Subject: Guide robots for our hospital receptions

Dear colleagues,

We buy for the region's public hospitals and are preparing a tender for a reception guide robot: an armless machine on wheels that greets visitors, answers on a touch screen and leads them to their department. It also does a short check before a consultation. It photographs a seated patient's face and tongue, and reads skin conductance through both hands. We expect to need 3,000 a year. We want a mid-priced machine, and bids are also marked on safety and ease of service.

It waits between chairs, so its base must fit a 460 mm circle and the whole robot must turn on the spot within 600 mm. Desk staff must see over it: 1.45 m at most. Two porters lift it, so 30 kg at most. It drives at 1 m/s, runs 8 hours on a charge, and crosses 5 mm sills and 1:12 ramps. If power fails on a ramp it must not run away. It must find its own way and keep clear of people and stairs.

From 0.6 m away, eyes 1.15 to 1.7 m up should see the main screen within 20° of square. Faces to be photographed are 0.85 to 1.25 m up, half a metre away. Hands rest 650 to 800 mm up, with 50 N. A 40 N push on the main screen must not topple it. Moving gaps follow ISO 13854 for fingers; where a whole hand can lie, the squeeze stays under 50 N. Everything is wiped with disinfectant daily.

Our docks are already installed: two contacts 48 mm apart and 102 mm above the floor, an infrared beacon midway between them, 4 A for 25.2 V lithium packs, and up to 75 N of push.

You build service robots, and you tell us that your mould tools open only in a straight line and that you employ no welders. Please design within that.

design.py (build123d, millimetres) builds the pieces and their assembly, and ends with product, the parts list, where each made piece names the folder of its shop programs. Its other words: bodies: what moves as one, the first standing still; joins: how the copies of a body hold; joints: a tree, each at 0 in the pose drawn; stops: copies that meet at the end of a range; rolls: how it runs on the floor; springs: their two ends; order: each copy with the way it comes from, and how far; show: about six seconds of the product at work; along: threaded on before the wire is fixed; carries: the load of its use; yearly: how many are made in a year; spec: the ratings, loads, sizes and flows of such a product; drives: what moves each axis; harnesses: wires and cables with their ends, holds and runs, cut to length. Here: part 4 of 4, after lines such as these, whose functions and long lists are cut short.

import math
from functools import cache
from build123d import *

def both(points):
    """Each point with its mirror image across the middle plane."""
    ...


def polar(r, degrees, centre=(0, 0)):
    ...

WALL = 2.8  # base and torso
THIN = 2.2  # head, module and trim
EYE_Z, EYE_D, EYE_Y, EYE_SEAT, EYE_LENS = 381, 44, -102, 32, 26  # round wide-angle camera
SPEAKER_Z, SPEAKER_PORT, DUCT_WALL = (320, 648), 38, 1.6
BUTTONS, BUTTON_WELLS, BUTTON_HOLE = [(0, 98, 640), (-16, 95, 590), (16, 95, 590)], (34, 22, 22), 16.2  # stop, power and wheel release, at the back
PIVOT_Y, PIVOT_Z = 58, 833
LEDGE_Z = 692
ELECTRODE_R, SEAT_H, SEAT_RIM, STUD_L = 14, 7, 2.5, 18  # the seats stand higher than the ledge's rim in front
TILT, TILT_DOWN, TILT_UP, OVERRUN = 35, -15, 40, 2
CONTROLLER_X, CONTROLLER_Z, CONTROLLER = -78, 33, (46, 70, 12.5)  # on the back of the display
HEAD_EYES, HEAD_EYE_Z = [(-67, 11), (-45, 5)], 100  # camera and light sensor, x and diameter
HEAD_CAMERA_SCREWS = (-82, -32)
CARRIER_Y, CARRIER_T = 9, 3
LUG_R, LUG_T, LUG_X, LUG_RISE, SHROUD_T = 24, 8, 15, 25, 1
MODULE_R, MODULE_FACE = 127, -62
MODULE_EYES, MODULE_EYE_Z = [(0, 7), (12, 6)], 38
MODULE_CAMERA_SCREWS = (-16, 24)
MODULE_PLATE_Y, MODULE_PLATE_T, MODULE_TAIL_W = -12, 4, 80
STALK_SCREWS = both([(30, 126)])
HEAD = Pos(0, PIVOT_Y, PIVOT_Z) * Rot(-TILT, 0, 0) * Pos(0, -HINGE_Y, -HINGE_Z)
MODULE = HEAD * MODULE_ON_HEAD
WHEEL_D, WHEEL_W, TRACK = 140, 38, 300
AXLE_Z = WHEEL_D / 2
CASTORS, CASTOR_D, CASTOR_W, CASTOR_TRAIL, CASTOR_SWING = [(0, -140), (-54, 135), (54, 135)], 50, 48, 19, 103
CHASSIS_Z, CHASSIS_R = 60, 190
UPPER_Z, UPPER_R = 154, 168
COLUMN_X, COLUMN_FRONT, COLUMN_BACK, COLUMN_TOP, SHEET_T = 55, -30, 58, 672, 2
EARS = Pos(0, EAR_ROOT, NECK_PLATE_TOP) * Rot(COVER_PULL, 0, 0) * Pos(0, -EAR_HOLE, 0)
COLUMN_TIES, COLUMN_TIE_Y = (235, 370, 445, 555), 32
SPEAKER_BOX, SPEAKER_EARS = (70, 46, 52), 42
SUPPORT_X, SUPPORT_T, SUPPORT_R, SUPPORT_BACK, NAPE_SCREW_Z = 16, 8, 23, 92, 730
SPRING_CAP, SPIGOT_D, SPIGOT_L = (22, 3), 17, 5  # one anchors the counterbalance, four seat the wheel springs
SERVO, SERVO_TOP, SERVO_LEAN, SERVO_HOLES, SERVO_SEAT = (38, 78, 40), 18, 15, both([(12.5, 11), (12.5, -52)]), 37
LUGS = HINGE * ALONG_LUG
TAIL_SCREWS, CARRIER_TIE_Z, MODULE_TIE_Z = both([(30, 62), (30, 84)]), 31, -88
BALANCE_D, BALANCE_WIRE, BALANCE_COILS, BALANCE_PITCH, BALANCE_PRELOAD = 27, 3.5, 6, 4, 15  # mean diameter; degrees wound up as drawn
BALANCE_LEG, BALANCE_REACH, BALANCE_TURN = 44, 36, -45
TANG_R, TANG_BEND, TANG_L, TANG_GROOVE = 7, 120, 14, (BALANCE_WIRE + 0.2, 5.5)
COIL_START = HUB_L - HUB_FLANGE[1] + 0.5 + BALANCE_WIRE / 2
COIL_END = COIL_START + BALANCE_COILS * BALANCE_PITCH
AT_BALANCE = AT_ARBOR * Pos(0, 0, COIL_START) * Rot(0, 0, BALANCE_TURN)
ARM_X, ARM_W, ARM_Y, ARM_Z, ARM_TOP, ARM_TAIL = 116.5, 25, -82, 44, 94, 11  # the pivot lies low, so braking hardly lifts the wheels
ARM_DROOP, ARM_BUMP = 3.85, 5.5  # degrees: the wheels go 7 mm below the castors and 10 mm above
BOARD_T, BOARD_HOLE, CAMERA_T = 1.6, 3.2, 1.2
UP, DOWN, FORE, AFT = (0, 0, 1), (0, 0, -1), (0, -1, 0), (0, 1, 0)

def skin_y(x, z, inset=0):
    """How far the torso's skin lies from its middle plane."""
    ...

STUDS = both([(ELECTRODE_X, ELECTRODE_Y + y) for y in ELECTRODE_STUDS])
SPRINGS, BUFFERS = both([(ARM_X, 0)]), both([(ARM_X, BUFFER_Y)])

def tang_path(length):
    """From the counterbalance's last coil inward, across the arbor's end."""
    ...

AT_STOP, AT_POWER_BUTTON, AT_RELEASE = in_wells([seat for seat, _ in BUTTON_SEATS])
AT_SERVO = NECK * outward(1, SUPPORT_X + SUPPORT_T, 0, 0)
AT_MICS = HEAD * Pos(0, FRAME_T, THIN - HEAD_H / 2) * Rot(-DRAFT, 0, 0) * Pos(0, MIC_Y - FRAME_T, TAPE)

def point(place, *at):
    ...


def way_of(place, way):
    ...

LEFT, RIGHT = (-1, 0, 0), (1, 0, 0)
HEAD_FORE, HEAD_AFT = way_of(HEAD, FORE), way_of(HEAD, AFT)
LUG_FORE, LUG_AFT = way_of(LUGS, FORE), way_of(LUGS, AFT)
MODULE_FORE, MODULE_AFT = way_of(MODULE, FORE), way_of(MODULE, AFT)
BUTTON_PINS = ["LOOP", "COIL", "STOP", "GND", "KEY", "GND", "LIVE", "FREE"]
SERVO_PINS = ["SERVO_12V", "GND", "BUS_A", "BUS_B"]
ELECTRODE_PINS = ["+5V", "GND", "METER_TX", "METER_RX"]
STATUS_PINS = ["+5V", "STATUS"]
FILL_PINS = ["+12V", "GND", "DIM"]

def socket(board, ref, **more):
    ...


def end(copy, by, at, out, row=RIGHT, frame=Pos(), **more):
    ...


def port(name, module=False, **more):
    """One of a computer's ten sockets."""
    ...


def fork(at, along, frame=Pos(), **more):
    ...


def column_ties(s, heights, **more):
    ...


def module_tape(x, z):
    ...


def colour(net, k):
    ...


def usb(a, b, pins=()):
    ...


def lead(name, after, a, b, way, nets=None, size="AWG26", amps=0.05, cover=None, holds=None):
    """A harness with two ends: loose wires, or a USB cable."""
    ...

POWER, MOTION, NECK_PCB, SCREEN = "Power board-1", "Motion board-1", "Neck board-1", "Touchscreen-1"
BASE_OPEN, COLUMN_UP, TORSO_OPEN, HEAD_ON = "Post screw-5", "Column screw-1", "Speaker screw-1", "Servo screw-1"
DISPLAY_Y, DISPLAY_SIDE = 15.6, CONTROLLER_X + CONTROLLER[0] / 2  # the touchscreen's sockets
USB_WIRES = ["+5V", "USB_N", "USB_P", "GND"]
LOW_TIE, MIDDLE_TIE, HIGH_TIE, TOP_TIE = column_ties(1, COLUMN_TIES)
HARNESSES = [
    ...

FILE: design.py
    lead("Lower speaker lead", TORSO_OPEN, end("Speaker-1", "lead", (-29, -52, SPEAKER_Z[0] + SPEAKER_BOX[1] / 2), UP), port("speaker 1", keyed="label"),
         [140, [-28, -52, 372], [-4, -40, EYE_Z], [-4, -22, EYE_Z], [-18, 4, 396]], ["SPEAKER_P", "SPEAKER_N"], "AWG24", 1.1, "twisted"),
    lead("Upper speaker lead", TORSO_OPEN, end("Speaker-2", "lead", (-29, -52, SPEAKER_Z[1] - SPEAKER_BOX[1] / 2), DOWN), port("speaker 2", keyed="label"),
         [60, "tape", 170, [-4, -40, 531], [-4, -22, 531], [-32, 8, 492]], ["SPEAKER_P", "SPEAKER_N"], "AWG24", 1.1, "twisted",
         {"tape": fork((-29, COLUMN_FRONT - 1.5, 575), UP, by="tape", on="Column-1")}),
    lead("Status lead", TORSO_OPEN, socket(NECK_PCB, "J5", keyed="blue housing"), socket("Status board-1", "J1"), [140, [0, 0, 548], [0, -29, 534], [0, -71, 533], [0, -84, 542]], STATUS_PINS),
    lead("Electrode link", TORSO_OPEN, socket(NECK_PCB, "J9"), socket("Electrode board-1", "J1"), [45, [-22, 4, 620]], ELECTRODE_PINS),
    {"name": "Electrode leads", "after": "Electrode nut-5",
     "ends": {"meter": socket("Electrode board-1", "J2", after="Neck screw-3"),
              **{hand: end(f"Electrode nut-{k}", "ring M3", (*STUDS[k - 1], LEDGE_Z - THIN - 2.4), way, DOWN) for hand, k, way in (("left", 3, RIGHT), ("right", 4, LEFT))}},
     "holds": {"fork": fork((0, 29, 664), (0, 1, 2))},
     "runs": [["meter", 50, "fork"], ["fork", 70, [-6, 32, 680], [-26, 22, 683], "left"], ["fork", 70, [6, 32, 680], [26, 22, 683], "right"]],
     "cables": [{"kind": "1x0.08 screened cable", "d": 1.2, "from": "meter", "to": hand, "cores": [[hand.upper(), pin, "1", "white", 0]]} for hand, pin in (("left", "1"), ("right", "3"))]},
    lead("Servo lead", HEAD_ON, socket(NECK_PCB, "J7"), end("Servo case-1", "JST EH 4", (0, SERVO_TOP - SERVO[1], 14), FORE, frame=AT_SERVO),
         [150, [34, 40, 625], [36, 74, 672], "tie", 76], SERVO_PINS, "AWG22", 1, "twisted",
         {"tie": fork((SUPPORT_X + SUPPORT_T + 2, 80, 700), UP, tie="Right support-1")}),
    {"name": "Head trunk", "after": "Tail screw-1",
     "ends": {"supply": socket(NECK_PCB, "J8", after=HEAD_ON), "picture": port("display", after=HEAD_ON), "link": port("USB 5", after=HEAD_ON),
              "screen": end(SCREEN, "USB-C", (DISPLAY_SIDE, DISPLAY_Y, CONTROLLER_Z + 13), RIGHT, UP, HEAD),
              "backlight": end(SCREEN, "JST PH 2", (DISPLAY_SIDE, DISPLAY_Y, CONTROLLER_Z + 30), RIGHT, UP, HEAD),
              "module supply": port("12 V", True), "module link": port("USB 2", True)},
     "holds": {**column_ties(1, COLUMN_TIES[3:], after=HEAD_ON), "fork": fork((16, 40, 635), (-1, 1, 4), after=HEAD_ON),
               "nape": fork((SUPPORT_X - 4, 80, 712), UP, tie="Right support-1", after=HEAD_ON),
               "head": fork((0, DISPLAY_Y, CARRIER_TIE_Z), UP, HEAD, tie="Head carrier-1"),
               "stalk": fork((0, CARRIER_Y + CARRIER_T + MODULE_PLATE_T + 2.2, STALK_SCREWS[0][1]), UP, HEAD, by="tape", on="Module bracket-1"),
               "module": fork((0, MODULE_PLATE_Y + MODULE_PLATE_T + 2.5, MODULE_TIE_Z), UP, MODULE, tie="Module bracket-1"), "side": module_tape(-48, -10)},
     "runs": [["picture", 105, TOP_TIE], ["link", 150, [44, 26, 460], TOP_TIE], [TOP_TIE, 95, "fork"], ["supply", 65, "fork"],
              {"via": ["fork", 95, [5, 64, 674], "nape", 235, [0, 82, 772], [0, *polar(LUG_R, -60, (PIVOT_Y, PIVOT_Z))], point(HEAD, 0, 38, -10), point(HEAD, 0, 17, 14), "head"], "cover": "braid"},
              ["head", 48, "screen"], ["head", 75, "backlight"], ["head", 115, point(HEAD, 0, 15, 90), "stalk", 62, "module"],
              ["module", 110, point(MODULE, -42, 0, -58), "side", 90, point(MODULE, -46, 20, 30), "module supply"], ["module", 115, point(MODULE, 0, 28, -60), "module link"]],
     "wires": [[net, f"supply.{pin}", to, f"AWG24 silicone {shade}", 0.8] for net, pin, to, shade in (
         ("HEAD_12V", 1, "backlight.1", "red"), ("HEAD_12V", 2, "module supply.1", "red"), ("GND", 3, "backlight.2", "black"), ("GND", 4, "module supply.2", "black"))],
     "cables": [{"kind": "flexible USB-C display cable", "d": 3.4, "from": "picture", "to": "screen", "amps": 0.3}, {**usb("link", "module link"), "kind": "screened USB robot cable"}]},
    lead("Head camera lead", "Carrier screw-1", end("Head camera-1", "JST SH 4", (sum(HEAD_CAMERA_SCREWS) / 2 - 3, 12.5, HEAD_EYE_Z), RIGHT, UP, HEAD),
         end(SCREEN, "JST SH 4", (CONTROLLER_X + 15, DISPLAY_Y, CONTROLLER_Z + CONTROLLER[1] / 2), UP, frame=HEAD), [60, point(HEAD, -46, 15.5, 90)], USB_WIRES, "AWG30", 0.2, "twisted"),
    lead("Microphone lead", "Carrier screw-1", end("Microphone array-1", "JST SH 4", (CONTROLLER_X, 0, 5), UP, frame=AT_MICS),
         end(SCREEN, "JST SH 4", (CONTROLLER_X, 8, CONTROLLER_Z - CONTROLLER[1] / 2), DOWN, frame=HEAD), [108, point(HEAD, CONTROLLER_X + 8, 9, -50)], USB_WIRES, "AWG30", cover="twisted"),
    lead("Fill light lead", "Screen screw-1", socket("Fill light board-1", "J1"), port("lamp", True), [100, point(MODULE, -30, -8, 70), "tape", 85, point(MODULE, -52, 20, -6)], FILL_PINS,
         amps=0.25, holds={"tape": module_tape(-56, 36)}),
    lead("Diagnostic camera lead", "Screen screw-1", end("Diagnostic camera-1", "JST SH 4", (sum(MODULE_CAMERA_SCREWS) / 2 - 8, MODULE_FACE + 13 + CAMERA_T, MODULE_EYE_Z), AFT, frame=MODULE),
         port("USB 4", True), [105, point(MODULE, -16, -14, 62), point(MODULE, -22, 20, 56)], USB_WIRES, "AWG28", 0.2, "twisted"),
    lead("Small screen lead", "Screen screw-1", end("Small screen-1", "JST GH 6", (32, MODULE_FACE + 10, 8), AFT, frame=MODULE), port("USB 3", True),
         [150, point(MODULE, 30, -30, 45), point(MODULE, 26, -4, 74), point(MODULE, 22, 26, 60)]),
    {"name": "Button lead", "after": "Button nut-1",  # soldered and sleeved on the bench; its one plug reaches the board with the cover held aside
     "ends": {"board": socket(NECK_PCB, "J6", after="@back"),
              "stop": end("Stop button body-1", "solder", (0, 0, -34), DOWN, frame=AT_STOP, pins={str(k): point(AT_STOP, x, y, -34) for k, (x, y) in enumerate(both([(3.5, 4), (3.5, -4)]), 1)}),
              **{name.lower(): end(f"{name} button body-1", "solder", (0, 0, -33), DOWN, frame=at, pitch=8) for name, at in (("Power", AT_POWER_BUTTON), ("Release", AT_RELEASE))}},
     "holds": {"tape": fork((-26, round(skin_y(26, 612, WALL + 2.5), 1), 612), (-1, -0.28, 0), by="tape", on="Chest rear-1")},
     "runs": [{"via": ["board", 220, [-8, 20, 590], [0, 45, 560], [-30, 62, 572], [-48, 78, 604], "tape"], "cover": "braid"}, ["tape", 70, [-14, 70, 622], "stop"],
              ["tape", 70, [-26, 66, 606], "power"], ["tape", 85, [0, 66, 606], "release"]],
     "wires": [[net, f"board.{k}", to, f"AWG26 {colour(net, k)}", 0.1]
               for k, (net, to) in enumerate(zip(BUTTON_PINS, ("stop.1", "stop.2", "stop.3", "stop.4", "power.1", "power.2", "release.1", "release.2")), 1)]},
]


# ---------------------------------------------------------------- product

WHITE, BLACK, GLOSS, GRAPHITE = "#f1eee8 plastic", "#262626 plastic", "#101010 plastic", "#34363a plastic"
STEEL, SHEET_ALLOY, HARD_ALLOY, BAR_STEEL = "steel DC01", "aluminium 5052-H32", "aluminium 6061-T6", "free-cutting steel 11SMnPb30"
MADE = [
    ("PC-ABS", WHITE, ["Base shell", "Deck", "Slit roof", "Torso front", "Torso rear", "Neck cover", "Head back"]),
    ("PC-ABS", GLOSS, ["Chest front", "Chest rear", "Sensor bezel"]),
    ("PC-ABS", BLACK, ["Dock panel"]),
    ("PC-ABS", "#5c5c5e plastic", ["Head frame"]),
    ("ABS", BLACK, ["Skirt", "Upper grille", "Lower grille"]),
    ("fabric", "#38383a fabric", ["Upper mesh", "Lower mesh"]),
    ("ABS", GRAPHITE, ["Module front", "Module back", "Stalk front", "Stalk back"]),
    ("PC", GLOSS, ["Front panel"]),
    ("PC", "#6e7378 plastic", ["Diffuser"]),
    ("acrylic", "#bfe0ff plastic", ["Light guide"]),
    (STEEL, "zinc steel", ["Battery tray", "Battery strap", "Dock bracket", "Shell bracket", "Camera bracket"]),
    ("mild steel S235", "zinc steel", ["Chassis", "Upper deck", "Axle clamp"]),
    ("structural steel S355", "zinc steel", ["Neck plate"]),
    (BAR_STEEL, "zinc steel", ["Deck post", "Stop post", "Cross shaft", "Tilt hub"]),
    (SHEET_ALLOY, "aluminium", ["Column", "Module bracket"]),
    (SHEET_ALLOY, "black paint", ["Dust shroud"]),
    (HARD_ALLOY, "aluminium", ["Head carrier", "Wheel arm", "Left support", "Right support", "Left lug", "Right lug", "Hanger", "Spring cap"]),
    ("aluminium 6063-T6", "aluminium", ["Heat sink"]),
    ("stainless steel 316", "stainless steel", ["Electrode"]),
    ("brass C360", "nickel", ["Charging contact"]),
    ("spring steel", "zinc steel", ["Spring"]),
    ("PC-ABS", WHITE, ["Electrode seat"]),
    ("foam", "black foam", ["Battery pad"]),
    ("FR4", "green plastic", ["Motor board", "Motion board", "Power board", "Neck board", "Electrode board", "Status board", "Fill light board"]),
    (HARD_ALLOY, "aluminium", ["Castor arm"]),
    (BAR_STEEL, "zinc steel", ["Spring arbor"]),
    ("spring steel", "blackened steel", ["Balance spring"]),
    ("mild steel S235", "zinc steel", ["Counterweight"]),
]
STANDARD = {  # the screws of running gear, frame and tilt joint go in with threadlocker, which is no piece here
    "ISO4762 M3x45": ["Servo screw"], "ISO4762 M4x12": ["Stop post screw", "Support screw"], "ISO4762 M4x14": ["Hub screw"], "ISO4762 M4x16": ["Spring cap screw"],
    "ISO4762 M5x20": ["Clamp screw"], "ISO4762 M5x25": ["Arm screw"], "ISO4762 M5x80": ["Counterweight screw"], "ISO4762 M6x12": ["Column screw"],
    "ISO7380 M3x6": ["Shroud screw"], "ISO7380 M4x6": ["Tray screw", "Bracket screw"], "ISO7380 M4x8": ["Strap screw", "Dock screw", "Neck screw"],
    "ISO7380 M4x10": ["Lug screw", "Tail screw"], "ISO7380 M5x14": ["Hanger screw"], "ISO7380 M5x12": ["Post screw"],
    "ISO7045 M3x6": ["Board screw", "Drop sensor screw", "Receiver screw", "Camera bracket screw", "Camera screw"], "ISO7045 M3x8": ["Lidar screw", "Speaker screw", "Head back screw"],
    "ISO7045 M4x8": ["Skirt screw", "Module screw", "Rear screw"], "ISO7045 M4x20": ["Roof screw"],
    "TAPPING 2.2x6": ["Small screw"], "TAPPING 2.9x9.5": ["Shell screw", "Carrier screw", "Fill light screw", "Screen screw"],
    "TAPPING 2.9x13": ["Front screw", "Dock panel screw", "Ledge screw", "Stalk screw"],
    "ISO4032 M3": ["Electrode nut"], "ISO4032 M4": ["Contact nut"], "ISO7040 M8": ["Castor nut"], "ISO7089 M4": ["Tail washer"], "ISO2338 3x8": ["Dowel"],
    "CLINCH M3": ["Clinch nut M3"], "CLINCH M4": ["Clinch nut M4"], "CLINCH M6": ["Clinch nut M6"],
    "STANDOFF M3x10": ["Standoff"], "STANDOFF M3x20": ["Long standoff"], "STANDOFF M3x25": ["Tall standoff"],
    "BEARING 6802": ["Bearing outer ring", "Bearing inner ring"],
}
HUB_MOTOR = "brushless hub motor wheel 140 mm, 24 V 100 W, 3 N m, 6 N m peak, 1 ohm, sealed bearings, Hall sensors and 1024-line encoder"
CASTOR = "swivel castor with two 50 mm polyurethane wheels, M8 stem, 40 kg"
TILT_SERVO = "geared bus servo 12 V, 300:1 spur gears, 3.2 N m, overload clutch set at 2 N m, 12-bit absolute output encoder, RS-485"
STOP_BUTTON = "emergency stop button 16 mm, 30 mm head, twist release, 2 NC, one-piece"
RUBBER_BUFFER = "rubber foot with stud 15 x 10, M4 x 10, 9 kg"
PUSH_BUTTON = "momentary push button, 16 mm barrel, 1 NO, two tabs, 36 V 2 A"


def unit(name, material, finish, grams, *threads):
    listed = [{"male": male, "d": d, "pitch": pitch, "from": [0, 0, z0], "to": [0, 0, z1]} for male, d, pitch, z0, z1 in threads]
    return {"bought": name, "material": material, "finish": finish, "grams": grams, **({"threads": listed} if threads else {})}


UNITS = {
    "Hub motor stator": unit(HUB_MOTOR, "steel", "steel", 1050),
    "Hub motor rotor": unit(HUB_MOTOR, "aluminium", "aluminium", 850),
    "Tyre": unit(HUB_MOTOR, "polyurethane", "black rubber", 200),
    "Castor stem": unit(CASTOR, "zinc steel", "zinc steel", 18, (True, 8, 1.25, 0, 15)),
    "Castor hood": unit(CASTOR, "pa6", "black plastic", 28),
    "Castor wheel": unit(CASTOR, "pa6", "light grey plastic", 17),
    "Battery": unit("lithium-ion battery pack 25.2 V 15 Ah, 7S6P, with BMS protection, thermistor and XT60 socket", "pvc", "blue plastic", 2800),
    "Lidar": unit("2D time-of-flight lidar, 25 m, 5 V 2 W, UART", "pc", GLOSS, 190),
    "Drop sensor": unit("infrared drop sensor 5 V 0.1 W", "abs", "black plastic", 5),
    "Dock receiver": unit("infrared docking receiver 5 V, 38 kHz", "abs", GLOSS, 4),
    "Speaker": unit("loudspeaker in a sealed box, 40 mm, 4 ohm, 5 W", "abs", "black plastic", 130),
    "Wide camera": unit("wide-angle USB camera 5 V 1 W", "abs", GLOSS, 30),
    "Depth camera": unit("structured-light depth camera, USB, 5 V 2 W", "aluminium", GLOSS, 70),
    "Computer": unit("Android single-board computer 12 V 5 W, Wi-Fi and 4G, with audio amplifier", "FR4", "green plastic", 85),
    "Touchscreen": unit("14 inch 1920 x 1080 touchscreen with cover glass, controller and USB hub, 12 V 6 W", "glass", "#18181c plastic", 680),
    "Head camera": unit("USB board camera with light sensor and two microphones, 5 V 1 W", "FR4", "#3a3f4a plastic", 8),
    "Microphone array": unit("USB strip of four MEMS microphones on a self-adhesive gasket, 5 V", "FR4", "black plastic", 8),
    "Small screen": unit("7 inch 1024 x 600 USB screen with bezel, 5 V 2 W", "glass", "#18181c plastic", 230),
    "Diagnostic camera": unit("colour board camera 8 MP, 30 frames a second, with distance sensor, USB, 5 V 1 W", "FR4", "#6a6a66 plastic", 10),
    "Servo case": unit(TILT_SERVO, "aluminium", "black paint", 245),
    "Servo output": unit(TILT_SERVO, "steel", "steel", 15),
    "Stop button body": unit(STOP_BUTTON, "pa6", "yellow plastic", 10, (True, 16, 1, 0, -10)),
    "Stop button head": unit(STOP_BUTTON, "pa6", "red plastic", 6),
    **{f"{name} button body": unit(PUSH_BUTTON, "stainless steel 304", "stainless steel", 14, (True, 16, 1, 0, -15)) for name in ("Power", "Release")},
    **{f"{name} button cap": unit(PUSH_BUTTON, "stainless steel 304", "stainless steel", 2) for name in ("Power", "Release")},
    "Button nut": unit("panel nut M16 x 1", "brass", "nickel", 2.4, (False, 16, 1, 0, 3)),
    "Bush": unit("flanged plain bush 15 x 17 x 12, flange 23, plastic", "pa6", "grey plastic", 1.2),
    "Buffer stud": unit(RUBBER_BUFFER, "zinc steel", "zinc steel", 2.4, (True, 4, 0.7, 0, 10)),
    "Buffer": unit(RUBBER_BUFFER, "rubber", "black rubber", 1.5),
    "Stop pin": unit("hardened pull dowel 4 m6 x 16, tapped M2.5, steel, DIN 7979 D", "hardened steel, 60 HRC", "ground steel", 1.4),
    # The heads lie in the face that is touched and wiped; this grade clinches into annealed stainless sheet of up to 92 HRB
    "Electrode stud": {"bought": f"STUD M3x{STUD_L}", "material": "stainless steel A286, hardened and passivated", "finish": "stainless steel"},
    "Friction washer": unit("self-adhesive felt washer 15.4 x 28 x 1.2", "felt", "black felt", 0.2),
    "Deck grommet": {**unit("quick-fit grommet, 24 mm bore, for a 30 mm hole in 4 mm plate", "rubber", "black rubber", 3.5), "flexible": True},
    "Column grommet": {**unit("quick-fit grommet, 15 mm bore, for a 20 mm hole in 2 mm sheet", "rubber", "black rubber", 2), "flexible": True},
}


def some(name, last, first=1):
    return [f"{name}-{k}" for k in range(first, last + 1)]


def one(*names):
    return [f"{name}-1" for name in names]


def put(copies, way=None, travel=40):
    copies = [copies] if isinstance(copies, str) else copies
    return {"put": copies, "from": list(way), "travel": travel} if way else {"put": copies}


def group(name, *steps):
    return {"group": name, "steps": list(steps)}


def castor(k):
    return put([f"Castor stem-{k}", f"Castor hood-{k}", *some("Castor wheel", 2 * k, 2 * k - 1)], DOWN)


def pair(name, travel=40):
    """The left copy from the left and the right one from the right."""
    return [put(f"{name}-1", LEFT, travel), put(f"{name}-2", RIGHT, travel)]


HANDS = (("left", 1, -1), ("right", 2, 1))
CASTOR_NAMES = ("front castor", "left castor", "right castor")
HEAD_COPIES = [
    *one("Head carrier", "Head frame", "Head back", "Touchscreen", "Head camera", "Microphone array", "Left lug", "Right lug", "Dust shroud", "Servo output", "Module bracket", "Stalk front", "Stalk back",
         "Module front", "Module back", "Diffuser", "Fill light board", "Diagnostic camera", "Small screen", "Tilt hub", "Spring arbor"), "Computer-2", "Heat sink-2",
    *[c for name in ("Friction washer", "Hub screw", "Stop pin", "Bearing inner ring", "Stalk screw", "Fill light screw") for c in some(name, 2)],
    *[c for name in ("Shroud screw", "Lug screw", "Carrier screw", "Small screw", "Head back screw", "Tail washer", "Tail screw", "Screen screw") for c in some(name, 4)],
    *some("Module screw", 8), *some("Dowel", 8, 5), *some("Clinch nut M3", 12, 9), *some("Clinch nut M4", 20, 17), *some("Standoff", 20, 17), *some("Board screw", 34, 31),
]
PRESSED = {
    "Chassis-1": some("Long standoff", 8) + some("Tall standoff", 4), "Upper deck-1": some("Standoff", 4) + some("Clinch nut M6", 4),
    "Column-1": some("Standoff", 16, 5) + some("Clinch nut M4", 16) + some("Clinch nut M3", 8),
    "Camera bracket-1": some("Long standoff", 10, 9) + some("Clinch nut M3", 16, 13), "Dock bracket-1": some("Clinch nut M3", 18, 17),
    **{f"Shell bracket-{k}": [f"Clinch nut M4-{20 + k}"] for k in range(1, 7)},
    "Head carrier-1": some("Clinch nut M3", 12, 9) + some("Clinch nut M4", 20, 17), "Module bracket-1": some("Standoff", 20, 17), "Counterweight-1": some("Dowel", 10, 9),
    **{holder: held for hand, k in (("Left", 1), ("Right", 2)) for holder, held in (
        (f"{hand} support-1", [f"Bearing outer ring-{k}", f"Dowel-{k}", f"Dowel-{k + 2}"]), (f"{hand} lug-1", [f"Stop pin-{k}", f"Dowel-{k + 4}", f"Dowel-{k + 6}"]),
        (f"Hanger-{k}", [f"Bush-{k}"]), (f"Electrode-{k}", [f"Electrode stud-{k}", f"Electrode stud-{k + 2}"]))},
}
BONDED = {
    "Chest front-1": one("Torso front", "Front panel", "Upper grille", "Lower grille", "Sensor bezel", "Light guide"), "Head frame-1": one("Touchscreen", "Microphone array"),
    "Upper grille-1": one("Upper mesh"), "Lower grille-1": one("Lower mesh"), "Module front-1": one("Diffuser"), "Battery tray-1": one("Battery pad"),
    "Left lug-1": ["Friction washer-1"], "Right lug-1": ["Friction washer-2"], "Neck cover-1": some("Electrode seat", 2),
    **{f"{holder}-{k}": [f"{held}-{k}"] for k in (1, 2) for holder, held in (("Computer", "Heat sink"), ("Electrode seat", "Electrode"))},
}
SNAPPED = {"Chassis-1": ["Deck grommet-4"], "Upper deck-1": some("Deck grommet", 3), "Column-1": some("Column grommet", 2)}

ORDER = [
    put("Chassis-1"), put(PRESSED["Chassis-1"], DOWN),
    castor(2), castor(3), put(some("Castor nut", 2), UP),
    put("Deck grommet-4", UP), *[put([f"Buffer stud-{k}", f"Buffer-{k}"], UP) for k in (1, 2)],
    *[group(f"{hand} hanger", put(f"Hanger-{k}"), put(f"Bush-{k}", (s, 0, 0))) for hand, k, s in HANDS],
    group("cross shaft", put("Cross shaft-1"), *[put(f"@{hand} hanger", (s, 0, 0), 60) for hand, _, s in HANDS],
          put("Castor arm-1", UP), put(some("Arm screw", 6, 5), DOWN), castor(1)),
    put("@cross shaft", DOWN, 70), put(some("Hanger screw", 4), UP),
    *[step for hand, k, s in HANDS for step in (
        group(f"{hand} drive", put(f"Wheel arm-{k}"), put(f"Spring cap-{k}", UP), put(f"Spring cap screw-{k}", UP),
              put([f"Hub motor stator-{k}", f"Hub motor rotor-{k}", f"Tyre-{k}"], DOWN, 120), put(f"Axle clamp-{k}", DOWN, 80), put(some("Clamp screw", 2 * k, 2 * k - 1), DOWN, 90)),
        put(f"@{hand} drive", UP, 150))],
    put(some("Arm screw", 4), DOWN, 70), put(some("Spring", 2), UP, 60),
    put("Battery strap-1", UP, 100), put(some("Strap screw", 2), UP, 100),
    put(some("Drop sensor", 7), UP), put(some("Drop sensor screw", 14), UP),
    group("dock bracket", put("Dock bracket-1"), put(PRESSED["Dock bracket-1"], AFT)),
    group("dock", put("Dock panel-1"), put(some("Charging contact", 2), AFT), put(some("Contact nut", 2), FORE), put(some("Contact nut", 4, 3), FORE),
          put("@dock bracket", FORE), put(some("Dock panel screw", 4), FORE), put("Dock receiver-1", FORE, 50), put(some("Receiver screw", 2), FORE)),
    put("@dock", AFT, 60), put(some("Dock screw", 2), UP, 70),
    put(some("Motor board", 2) + one("Motion board"), UP, 90), put(some("Board screw", 12), UP, 90),
    group("counterweight", put("Counterweight-1"), put(PRESSED["Counterweight-1"], DOWN)), put("@counterweight", UP, 90), put(some("Counterweight screw", 2), UP, 90),
    put(some("Deck post", 4), UP, 100), put(some("Post screw", 4), DOWN, 80),
    group("upper deck", put("Upper deck-1"), put(PRESSED["Upper deck-1"], DOWN), put(some("Deck grommet", 3), UP),
          put(some("Spring cap", 4, 3) + some("Stop post", 2), DOWN), put(some("Spring cap screw", 4, 3), DOWN), put(some("Stop post screw", 2), UP),
          *[put([f"Buffer stud-{k}", f"Buffer-{k}"], DOWN) for k in (3, 4)],
          put(one("Power board", "Lidar"), UP), put(some("Board screw", 16, 13) + some("Lidar screw", 4), UP, 60)),
    put("@upper deck", UP), put(some("Post screw", 8, 5), UP),
    group("column", put("Column-1"), put(some("Clinch nut M4", 8), RIGHT, 20), put(some("Clinch nut M4", 16, 9), LEFT, 20), put(some("Clinch nut M3", 8), AFT, 100),
          put(some("Standoff", 16, 5) + some("Column grommet", 2), FORE), put(one("Computer", "Neck board", "Electrode board"), AFT, 100),
          put(some("Board screw", 28, 17) + one("Heat sink"), AFT, 100)),
    put("@column", UP, 60), put(some("Column screw", 4), UP),
    put("Base shell-1", UP, 650), put(some("Shell screw", 4), DOWN, 170), put("Deck-1", UP, 540), put("Slit roof-1", UP, 540), put(some("Roof screw", 4), UP, 60),
    *[group(f"bracket-{k}", put(f"Shell bracket-{k}"), put(PRESSED[f"Shell bracket-{k}"], FORE, 20)) for k in range(1, 7)],
    *[put(f"@bracket-{k}", LEFT if k < 4 else RIGHT) for k in range(1, 7)], put(some("Bracket screw", 6), LEFT), put(some("Bracket screw", 12, 7), RIGHT),
    group("cameras", put("Camera bracket-1"), put(PRESSED["Camera bracket-1"], AFT, 70), put(one("Wide camera", "Depth camera", "Status board"), FORE),
          put(some("Camera screw", 4) + some("Board screw", 30, 29), FORE)),
    put("@cameras", FORE), put(some("Camera bracket screw", 4), FORE, 90), put(some("Speaker", 2), FORE, 90), put(some("Speaker screw", 4), FORE, 90),
    *[group(f"{level.lower()} grille", put(f"{level} grille-1"), put(f"{level} mesh-1", FORE, 80)) for level in ("Upper", "Lower")],
    group("chest", put("Chest front-1"), put("Light guide-1", AFT, 120), put("@lower grille", FORE, 80), put("Front panel-1", FORE, 80), put("@upper grille", FORE, 80), put("Sensor bezel-1", FORE)),
    group("front", put("Torso front-1"), put("@chest", FORE, 200)), put("@front", FORE, 200), put(some("Front screw", 6), AFT, 130),
    group("ledge", put("Neck cover-1"), put(some("Electrode seat", 2), UP),
          *[step for k in (1, 2) for step in (group(f"electrode {k}", put(f"Electrode-{k}"), put([f"Electrode stud-{k}", f"Electrode stud-{k + 2}"], UP)), put(f"@electrode {k}", UP))],
          put(some("Electrode nut", 4), DOWN), put(some("Electrode nut", 6, 5), DOWN)),
    *[group(f"{hand} support", put(f"{hand.title()} support-1"), put([f"Bearing outer ring-{k}", f"Bearing inner ring-{k}"], (s, 0, 0)), put([f"Dowel-{k}", f"Dowel-{k + 2}"], DOWN))
      for hand, k, s in HANDS],
    group("neck", put("Neck plate-1"), put("@left support", UP), put("@right support", UP), put(some("Support screw", 4), DOWN),
          put("@ledge", (0, -1, 1), 150), put(some("Ledge screw", 2), way_of(EARS, DOWN), 20)),
    put("@neck", UP, 120), put(some("Neck screw", 2), LEFT, 70), put(some("Neck screw", 4, 3), RIGHT, 70),
    *[group(f"{hand} lug", put(f"{hand.title()} lug-1"), put([f"Dowel-{k + 4}", f"Dowel-{k + 6}"], HEAD_FORE)) for hand, k, _ in HANDS],
    group("yoke", put("Dust shroud-1"), put("@left lug", LEFT), put("@right lug", RIGHT),
          put(some("Shroud screw", 2), way_of(HEAD, DOWN)), put(some("Shroud screw", 4, 3), way_of(LUGS, UP))),
    group("carrier", put("Head carrier-1"), put(PRESSED["Head carrier-1"], HEAD_FORE), put("@yoke", HEAD_AFT), put(some("Lug screw", 4), HEAD_FORE)),
    group("module face", put("Module front-1"), put(one("Fill light board", "Diagnostic camera"), MODULE_AFT, 80), put(some("Fill light screw", 2) + some("Small screw", 4, 3), MODULE_AFT, 80),
          put("Diffuser-1", MODULE_FORE)),
    group("module", put("Module bracket-1"), put(some("Standoff", 20, 17), MODULE_FORE), put("Computer-2", MODULE_AFT), put(some("Board screw", 34, 31) + ["Heat sink-2"], MODULE_AFT),
          put("@module face", MODULE_FORE, 80), put(some("Module screw", 4), MODULE_FORE, 80), put("Small screen-1", MODULE_FORE), put(some("Screen screw", 4), MODULE_FORE),
          put("Stalk front-1", way_of(HEAD, (0, -1, -0.5)))),
    group("head", put("Head frame-1"), put("Touchscreen-1", HEAD_FORE), put(one("Head camera", "Microphone array"), HEAD_AFT), put(some("Small screw", 2), HEAD_AFT),
          put("@carrier", HEAD_AFT), put(some("Carrier screw", 4), HEAD_AFT), put("@module", way_of(HEAD, UP), 80), put(some("Tail washer", 4), HEAD_AFT), put(some("Tail screw", 4), HEAD_AFT),
          put("Head back-1", LUG_AFT, 110), put(some("Head back screw", 4), HEAD_AFT), put("Module back-1", MODULE_AFT, 80), put(some("Module screw", 8, 5), MODULE_AFT, 90),
          put("Stalk back-1", HEAD_AFT, 80), put(some("Stalk screw", 2), HEAD_AFT, 60), *pair("Friction washer", 20)),
    put("@head", LUG_FORE, 100), put("Spring arbor-1", LEFT, 80), put("Tilt hub-1", RIGHT, 80), *pair("Hub screw", 80), *pair("Stop pin", 80),
    put("Balance spring-1", LEFT, 80), put("Spring cap-5", LEFT, 80), put("Spring cap screw-5", LEFT, 80),
    put(one("Servo case", "Servo output"), RIGHT, 70), put(some("Servo screw", 4), RIGHT, 70),

    group("back", put("Chest rear-1"), put(one("Stop button body", "Stop button head"), AFT, 60),
          *[put(one(f"{name} button body", f"{name} button cap"), AFT, 60) for name in ("Power", "Release")], put(some("Button nut", 3), FORE, 110)),
    put("@back", AFT, 150), put(some("Rear screw", 8, 5), AFT, 60),
    put("Torso rear-1", AFT, 200), put(some("Rear screw", 4), AFT, 60),
    group("battery", put("Battery tray-1"), put("Battery pad-1", UP), put("Battery-1", UP)), put("@battery", DOWN, 150), put(some("Tray screw", 4), DOWN, 80),
    put("Skirt-1", DOWN, 80), put(some("Skirt screw", 6), DOWN, 80),
]

product = {
    "name": "Hospital guide robot with diagnostic module",
    "yearly": 3000,
    "pieces": {
        **{name: {"folder": name.lower().replace(" ", "_"), "material": material, "finish": finish} for material, finish, names in MADE for name in names},
        **{name: {"bought": size} for size, names in STANDARD.items() for name in names},
        **UNITS,
    },
    "bodies": {
        "frame": ["Chassis-1"],
        "swing axle": ["Cross shaft-1", "Castor arm-1", "Castor stem-1", *some("Arm screw", 6), *some("Clamp screw", 4),
                       *[c for name in ("Wheel arm", "Axle clamp", "Hub motor stator", "Spring cap", "Spring cap screw") for c in some(name, 2)]],
        **{f"{hand} wheel": [f"Hub motor rotor-{k}", f"Tyre-{k}"] for hand, k, _ in HANDS},
        **{name: [f"Castor hood-{k}"] for k, name in enumerate(CASTOR_NAMES, 1)},
        **{f"{name} wheel {n}": [f"Castor wheel-{2 * k + n}"] for k, name in enumerate(CASTOR_NAMES) for n in (1, 2)},
        "head": HEAD_COPIES,
        "stop button": ["Stop button head-1"],
        "power button": ["Power button cap-1"],
        "release button": ["Release button cap-1"],
    },
    "joins": [[copy, holder, how] for how, table in (("press", PRESSED), ("glue", BONDED), ("snap", SNAPPED)) for holder, copies in table.items() for copy in copies],
    "joints": [
        {"name": "suspension", "type": "hinge", "on": "frame", "moves": "swing axle", "at": [0, ARM_Y, ARM_Z], "axis": [1, 0, 0], "range": [-ARM_DROOP, ARM_BUMP]},
        *[{"name": f"{hand} wheel", "type": "hinge", "on": "swing axle", "moves": f"{hand} wheel", "at": [s * TRACK / 2, 0, AXLE_Z], "axis": [1, 0, 0]} for hand, _, s in HANDS],
        {"name": "head tilt", "type": "hinge", "on": "frame", "moves": "head", "at": [0, PIVOT_Y, PIVOT_Z], "axis": [-1, 0, 0], "range": [TILT_DOWN - TILT, TILT_UP - TILT]},
        *[{"name": f"{name} swivel", "type": "hinge", "on": on, "moves": name, "at": [x, y, CHASSIS_Z], "axis": [0, 0, 1]}
          for name, on, (x, y) in zip(CASTOR_NAMES, ("swing axle", "frame", "frame"), CASTORS)],
        *[{"name": f"{name} wheel {n}", "type": "hinge", "on": name, "moves": f"{name} wheel {n}", "at": [x, y + CASTOR_TRAIL, CASTOR_D / 2], "axis": [1, 0, 0]}
          for name, (x, y) in zip(CASTOR_NAMES, CASTORS) for n in (1, 2)],
        {"name": "stop button", "type": "slide", "on": "frame", "moves": "stop button", "at": list(BUTTONS[0]), "axis": [0, -1, 0], "range": [0, 4]},  # it latches, and a twist frees it
        *[{"name": name, "type": "slide", "on": "frame", "moves": name, "at": list(at), "axis": [0, -1, 0], "range": [0, 2.5]} for name, at in zip(("power button", "release button"), BUTTONS[1:])],
    ],
    "stops": [{"joint": "suspension", "at": at, "between": [f"Wheel arm-{k}", f"Buffer-{k + n}"]} for k in (1, 2) for at, n in ((-ARM_DROOP, 0), (ARM_BUMP, 2))],
    "springs": [{"copy": f"Spring-{k}", "from": ["swing axle", [x, y, ARM_TOP + SPRING_CAP[1]]], "to": ["frame", [x, y, UPPER_Z - SPRING_CAP[1]]]} for k, (x, y) in enumerate(SPRINGS, 1)]
    + [{"copy": "Balance spring-1", "from": ["frame", point(AT_BALANCE, BALANCE_D / 2, BALANCE_LEG, 0)], "to": ["head", point(AT_BALANCE * Pos(tang_path(TANG_L) @ 1), 0, 0, COIL_END - COIL_START)]}],
    "drives": [
        *[{"joint": f"{hand} wheel", "by": [f"Hub motor stator-{k}", f"Hub motor rotor-{k}"], "rated": 3, "peak": 6, "speed": 984} for hand, k, _ in HANDS],  # 1.2 m/s
        {"joint": "head tilt", "by": ["Servo case-1", "Servo output-1"], "rated": 2, "peak": 2, "speed": 45},  # as much as the clutch passes
    ],
    "rolls": {"along": [0, -1, 0], "wheels": [*[[f"{hand} wheel", f"Tyre-{k}"] for hand, k, _ in HANDS],
                                              *[[f"{name} wheel {n}", f"Castor wheel-{2 * k + n}"] for k, name in enumerate(CASTOR_NAMES) for n in (1, 2)]]},
    "carries": [{"on": some("Electrode", 2), "newtons": 50}],  # a visitor's resting hands
    "spec": {"grams": 23500, "size": [410, None, 1260], "volts": 25.2, "run_hours": 8},
    "harnesses": HARNESSES,
    "order": ORDER,
    "show": [
        {"move": {"roll": 600, "head tilt": -20}, "seconds": 2},
        {"move": {"head tilt": -45}, "seconds": 0.8},
        {"move": {"head tilt": 5}, "seconds": 1.2},
        {"light": True, "seconds": 0.5},
        {"move": {"roll": 0, "head tilt": 0}, "seconds": 2},
    ],
}
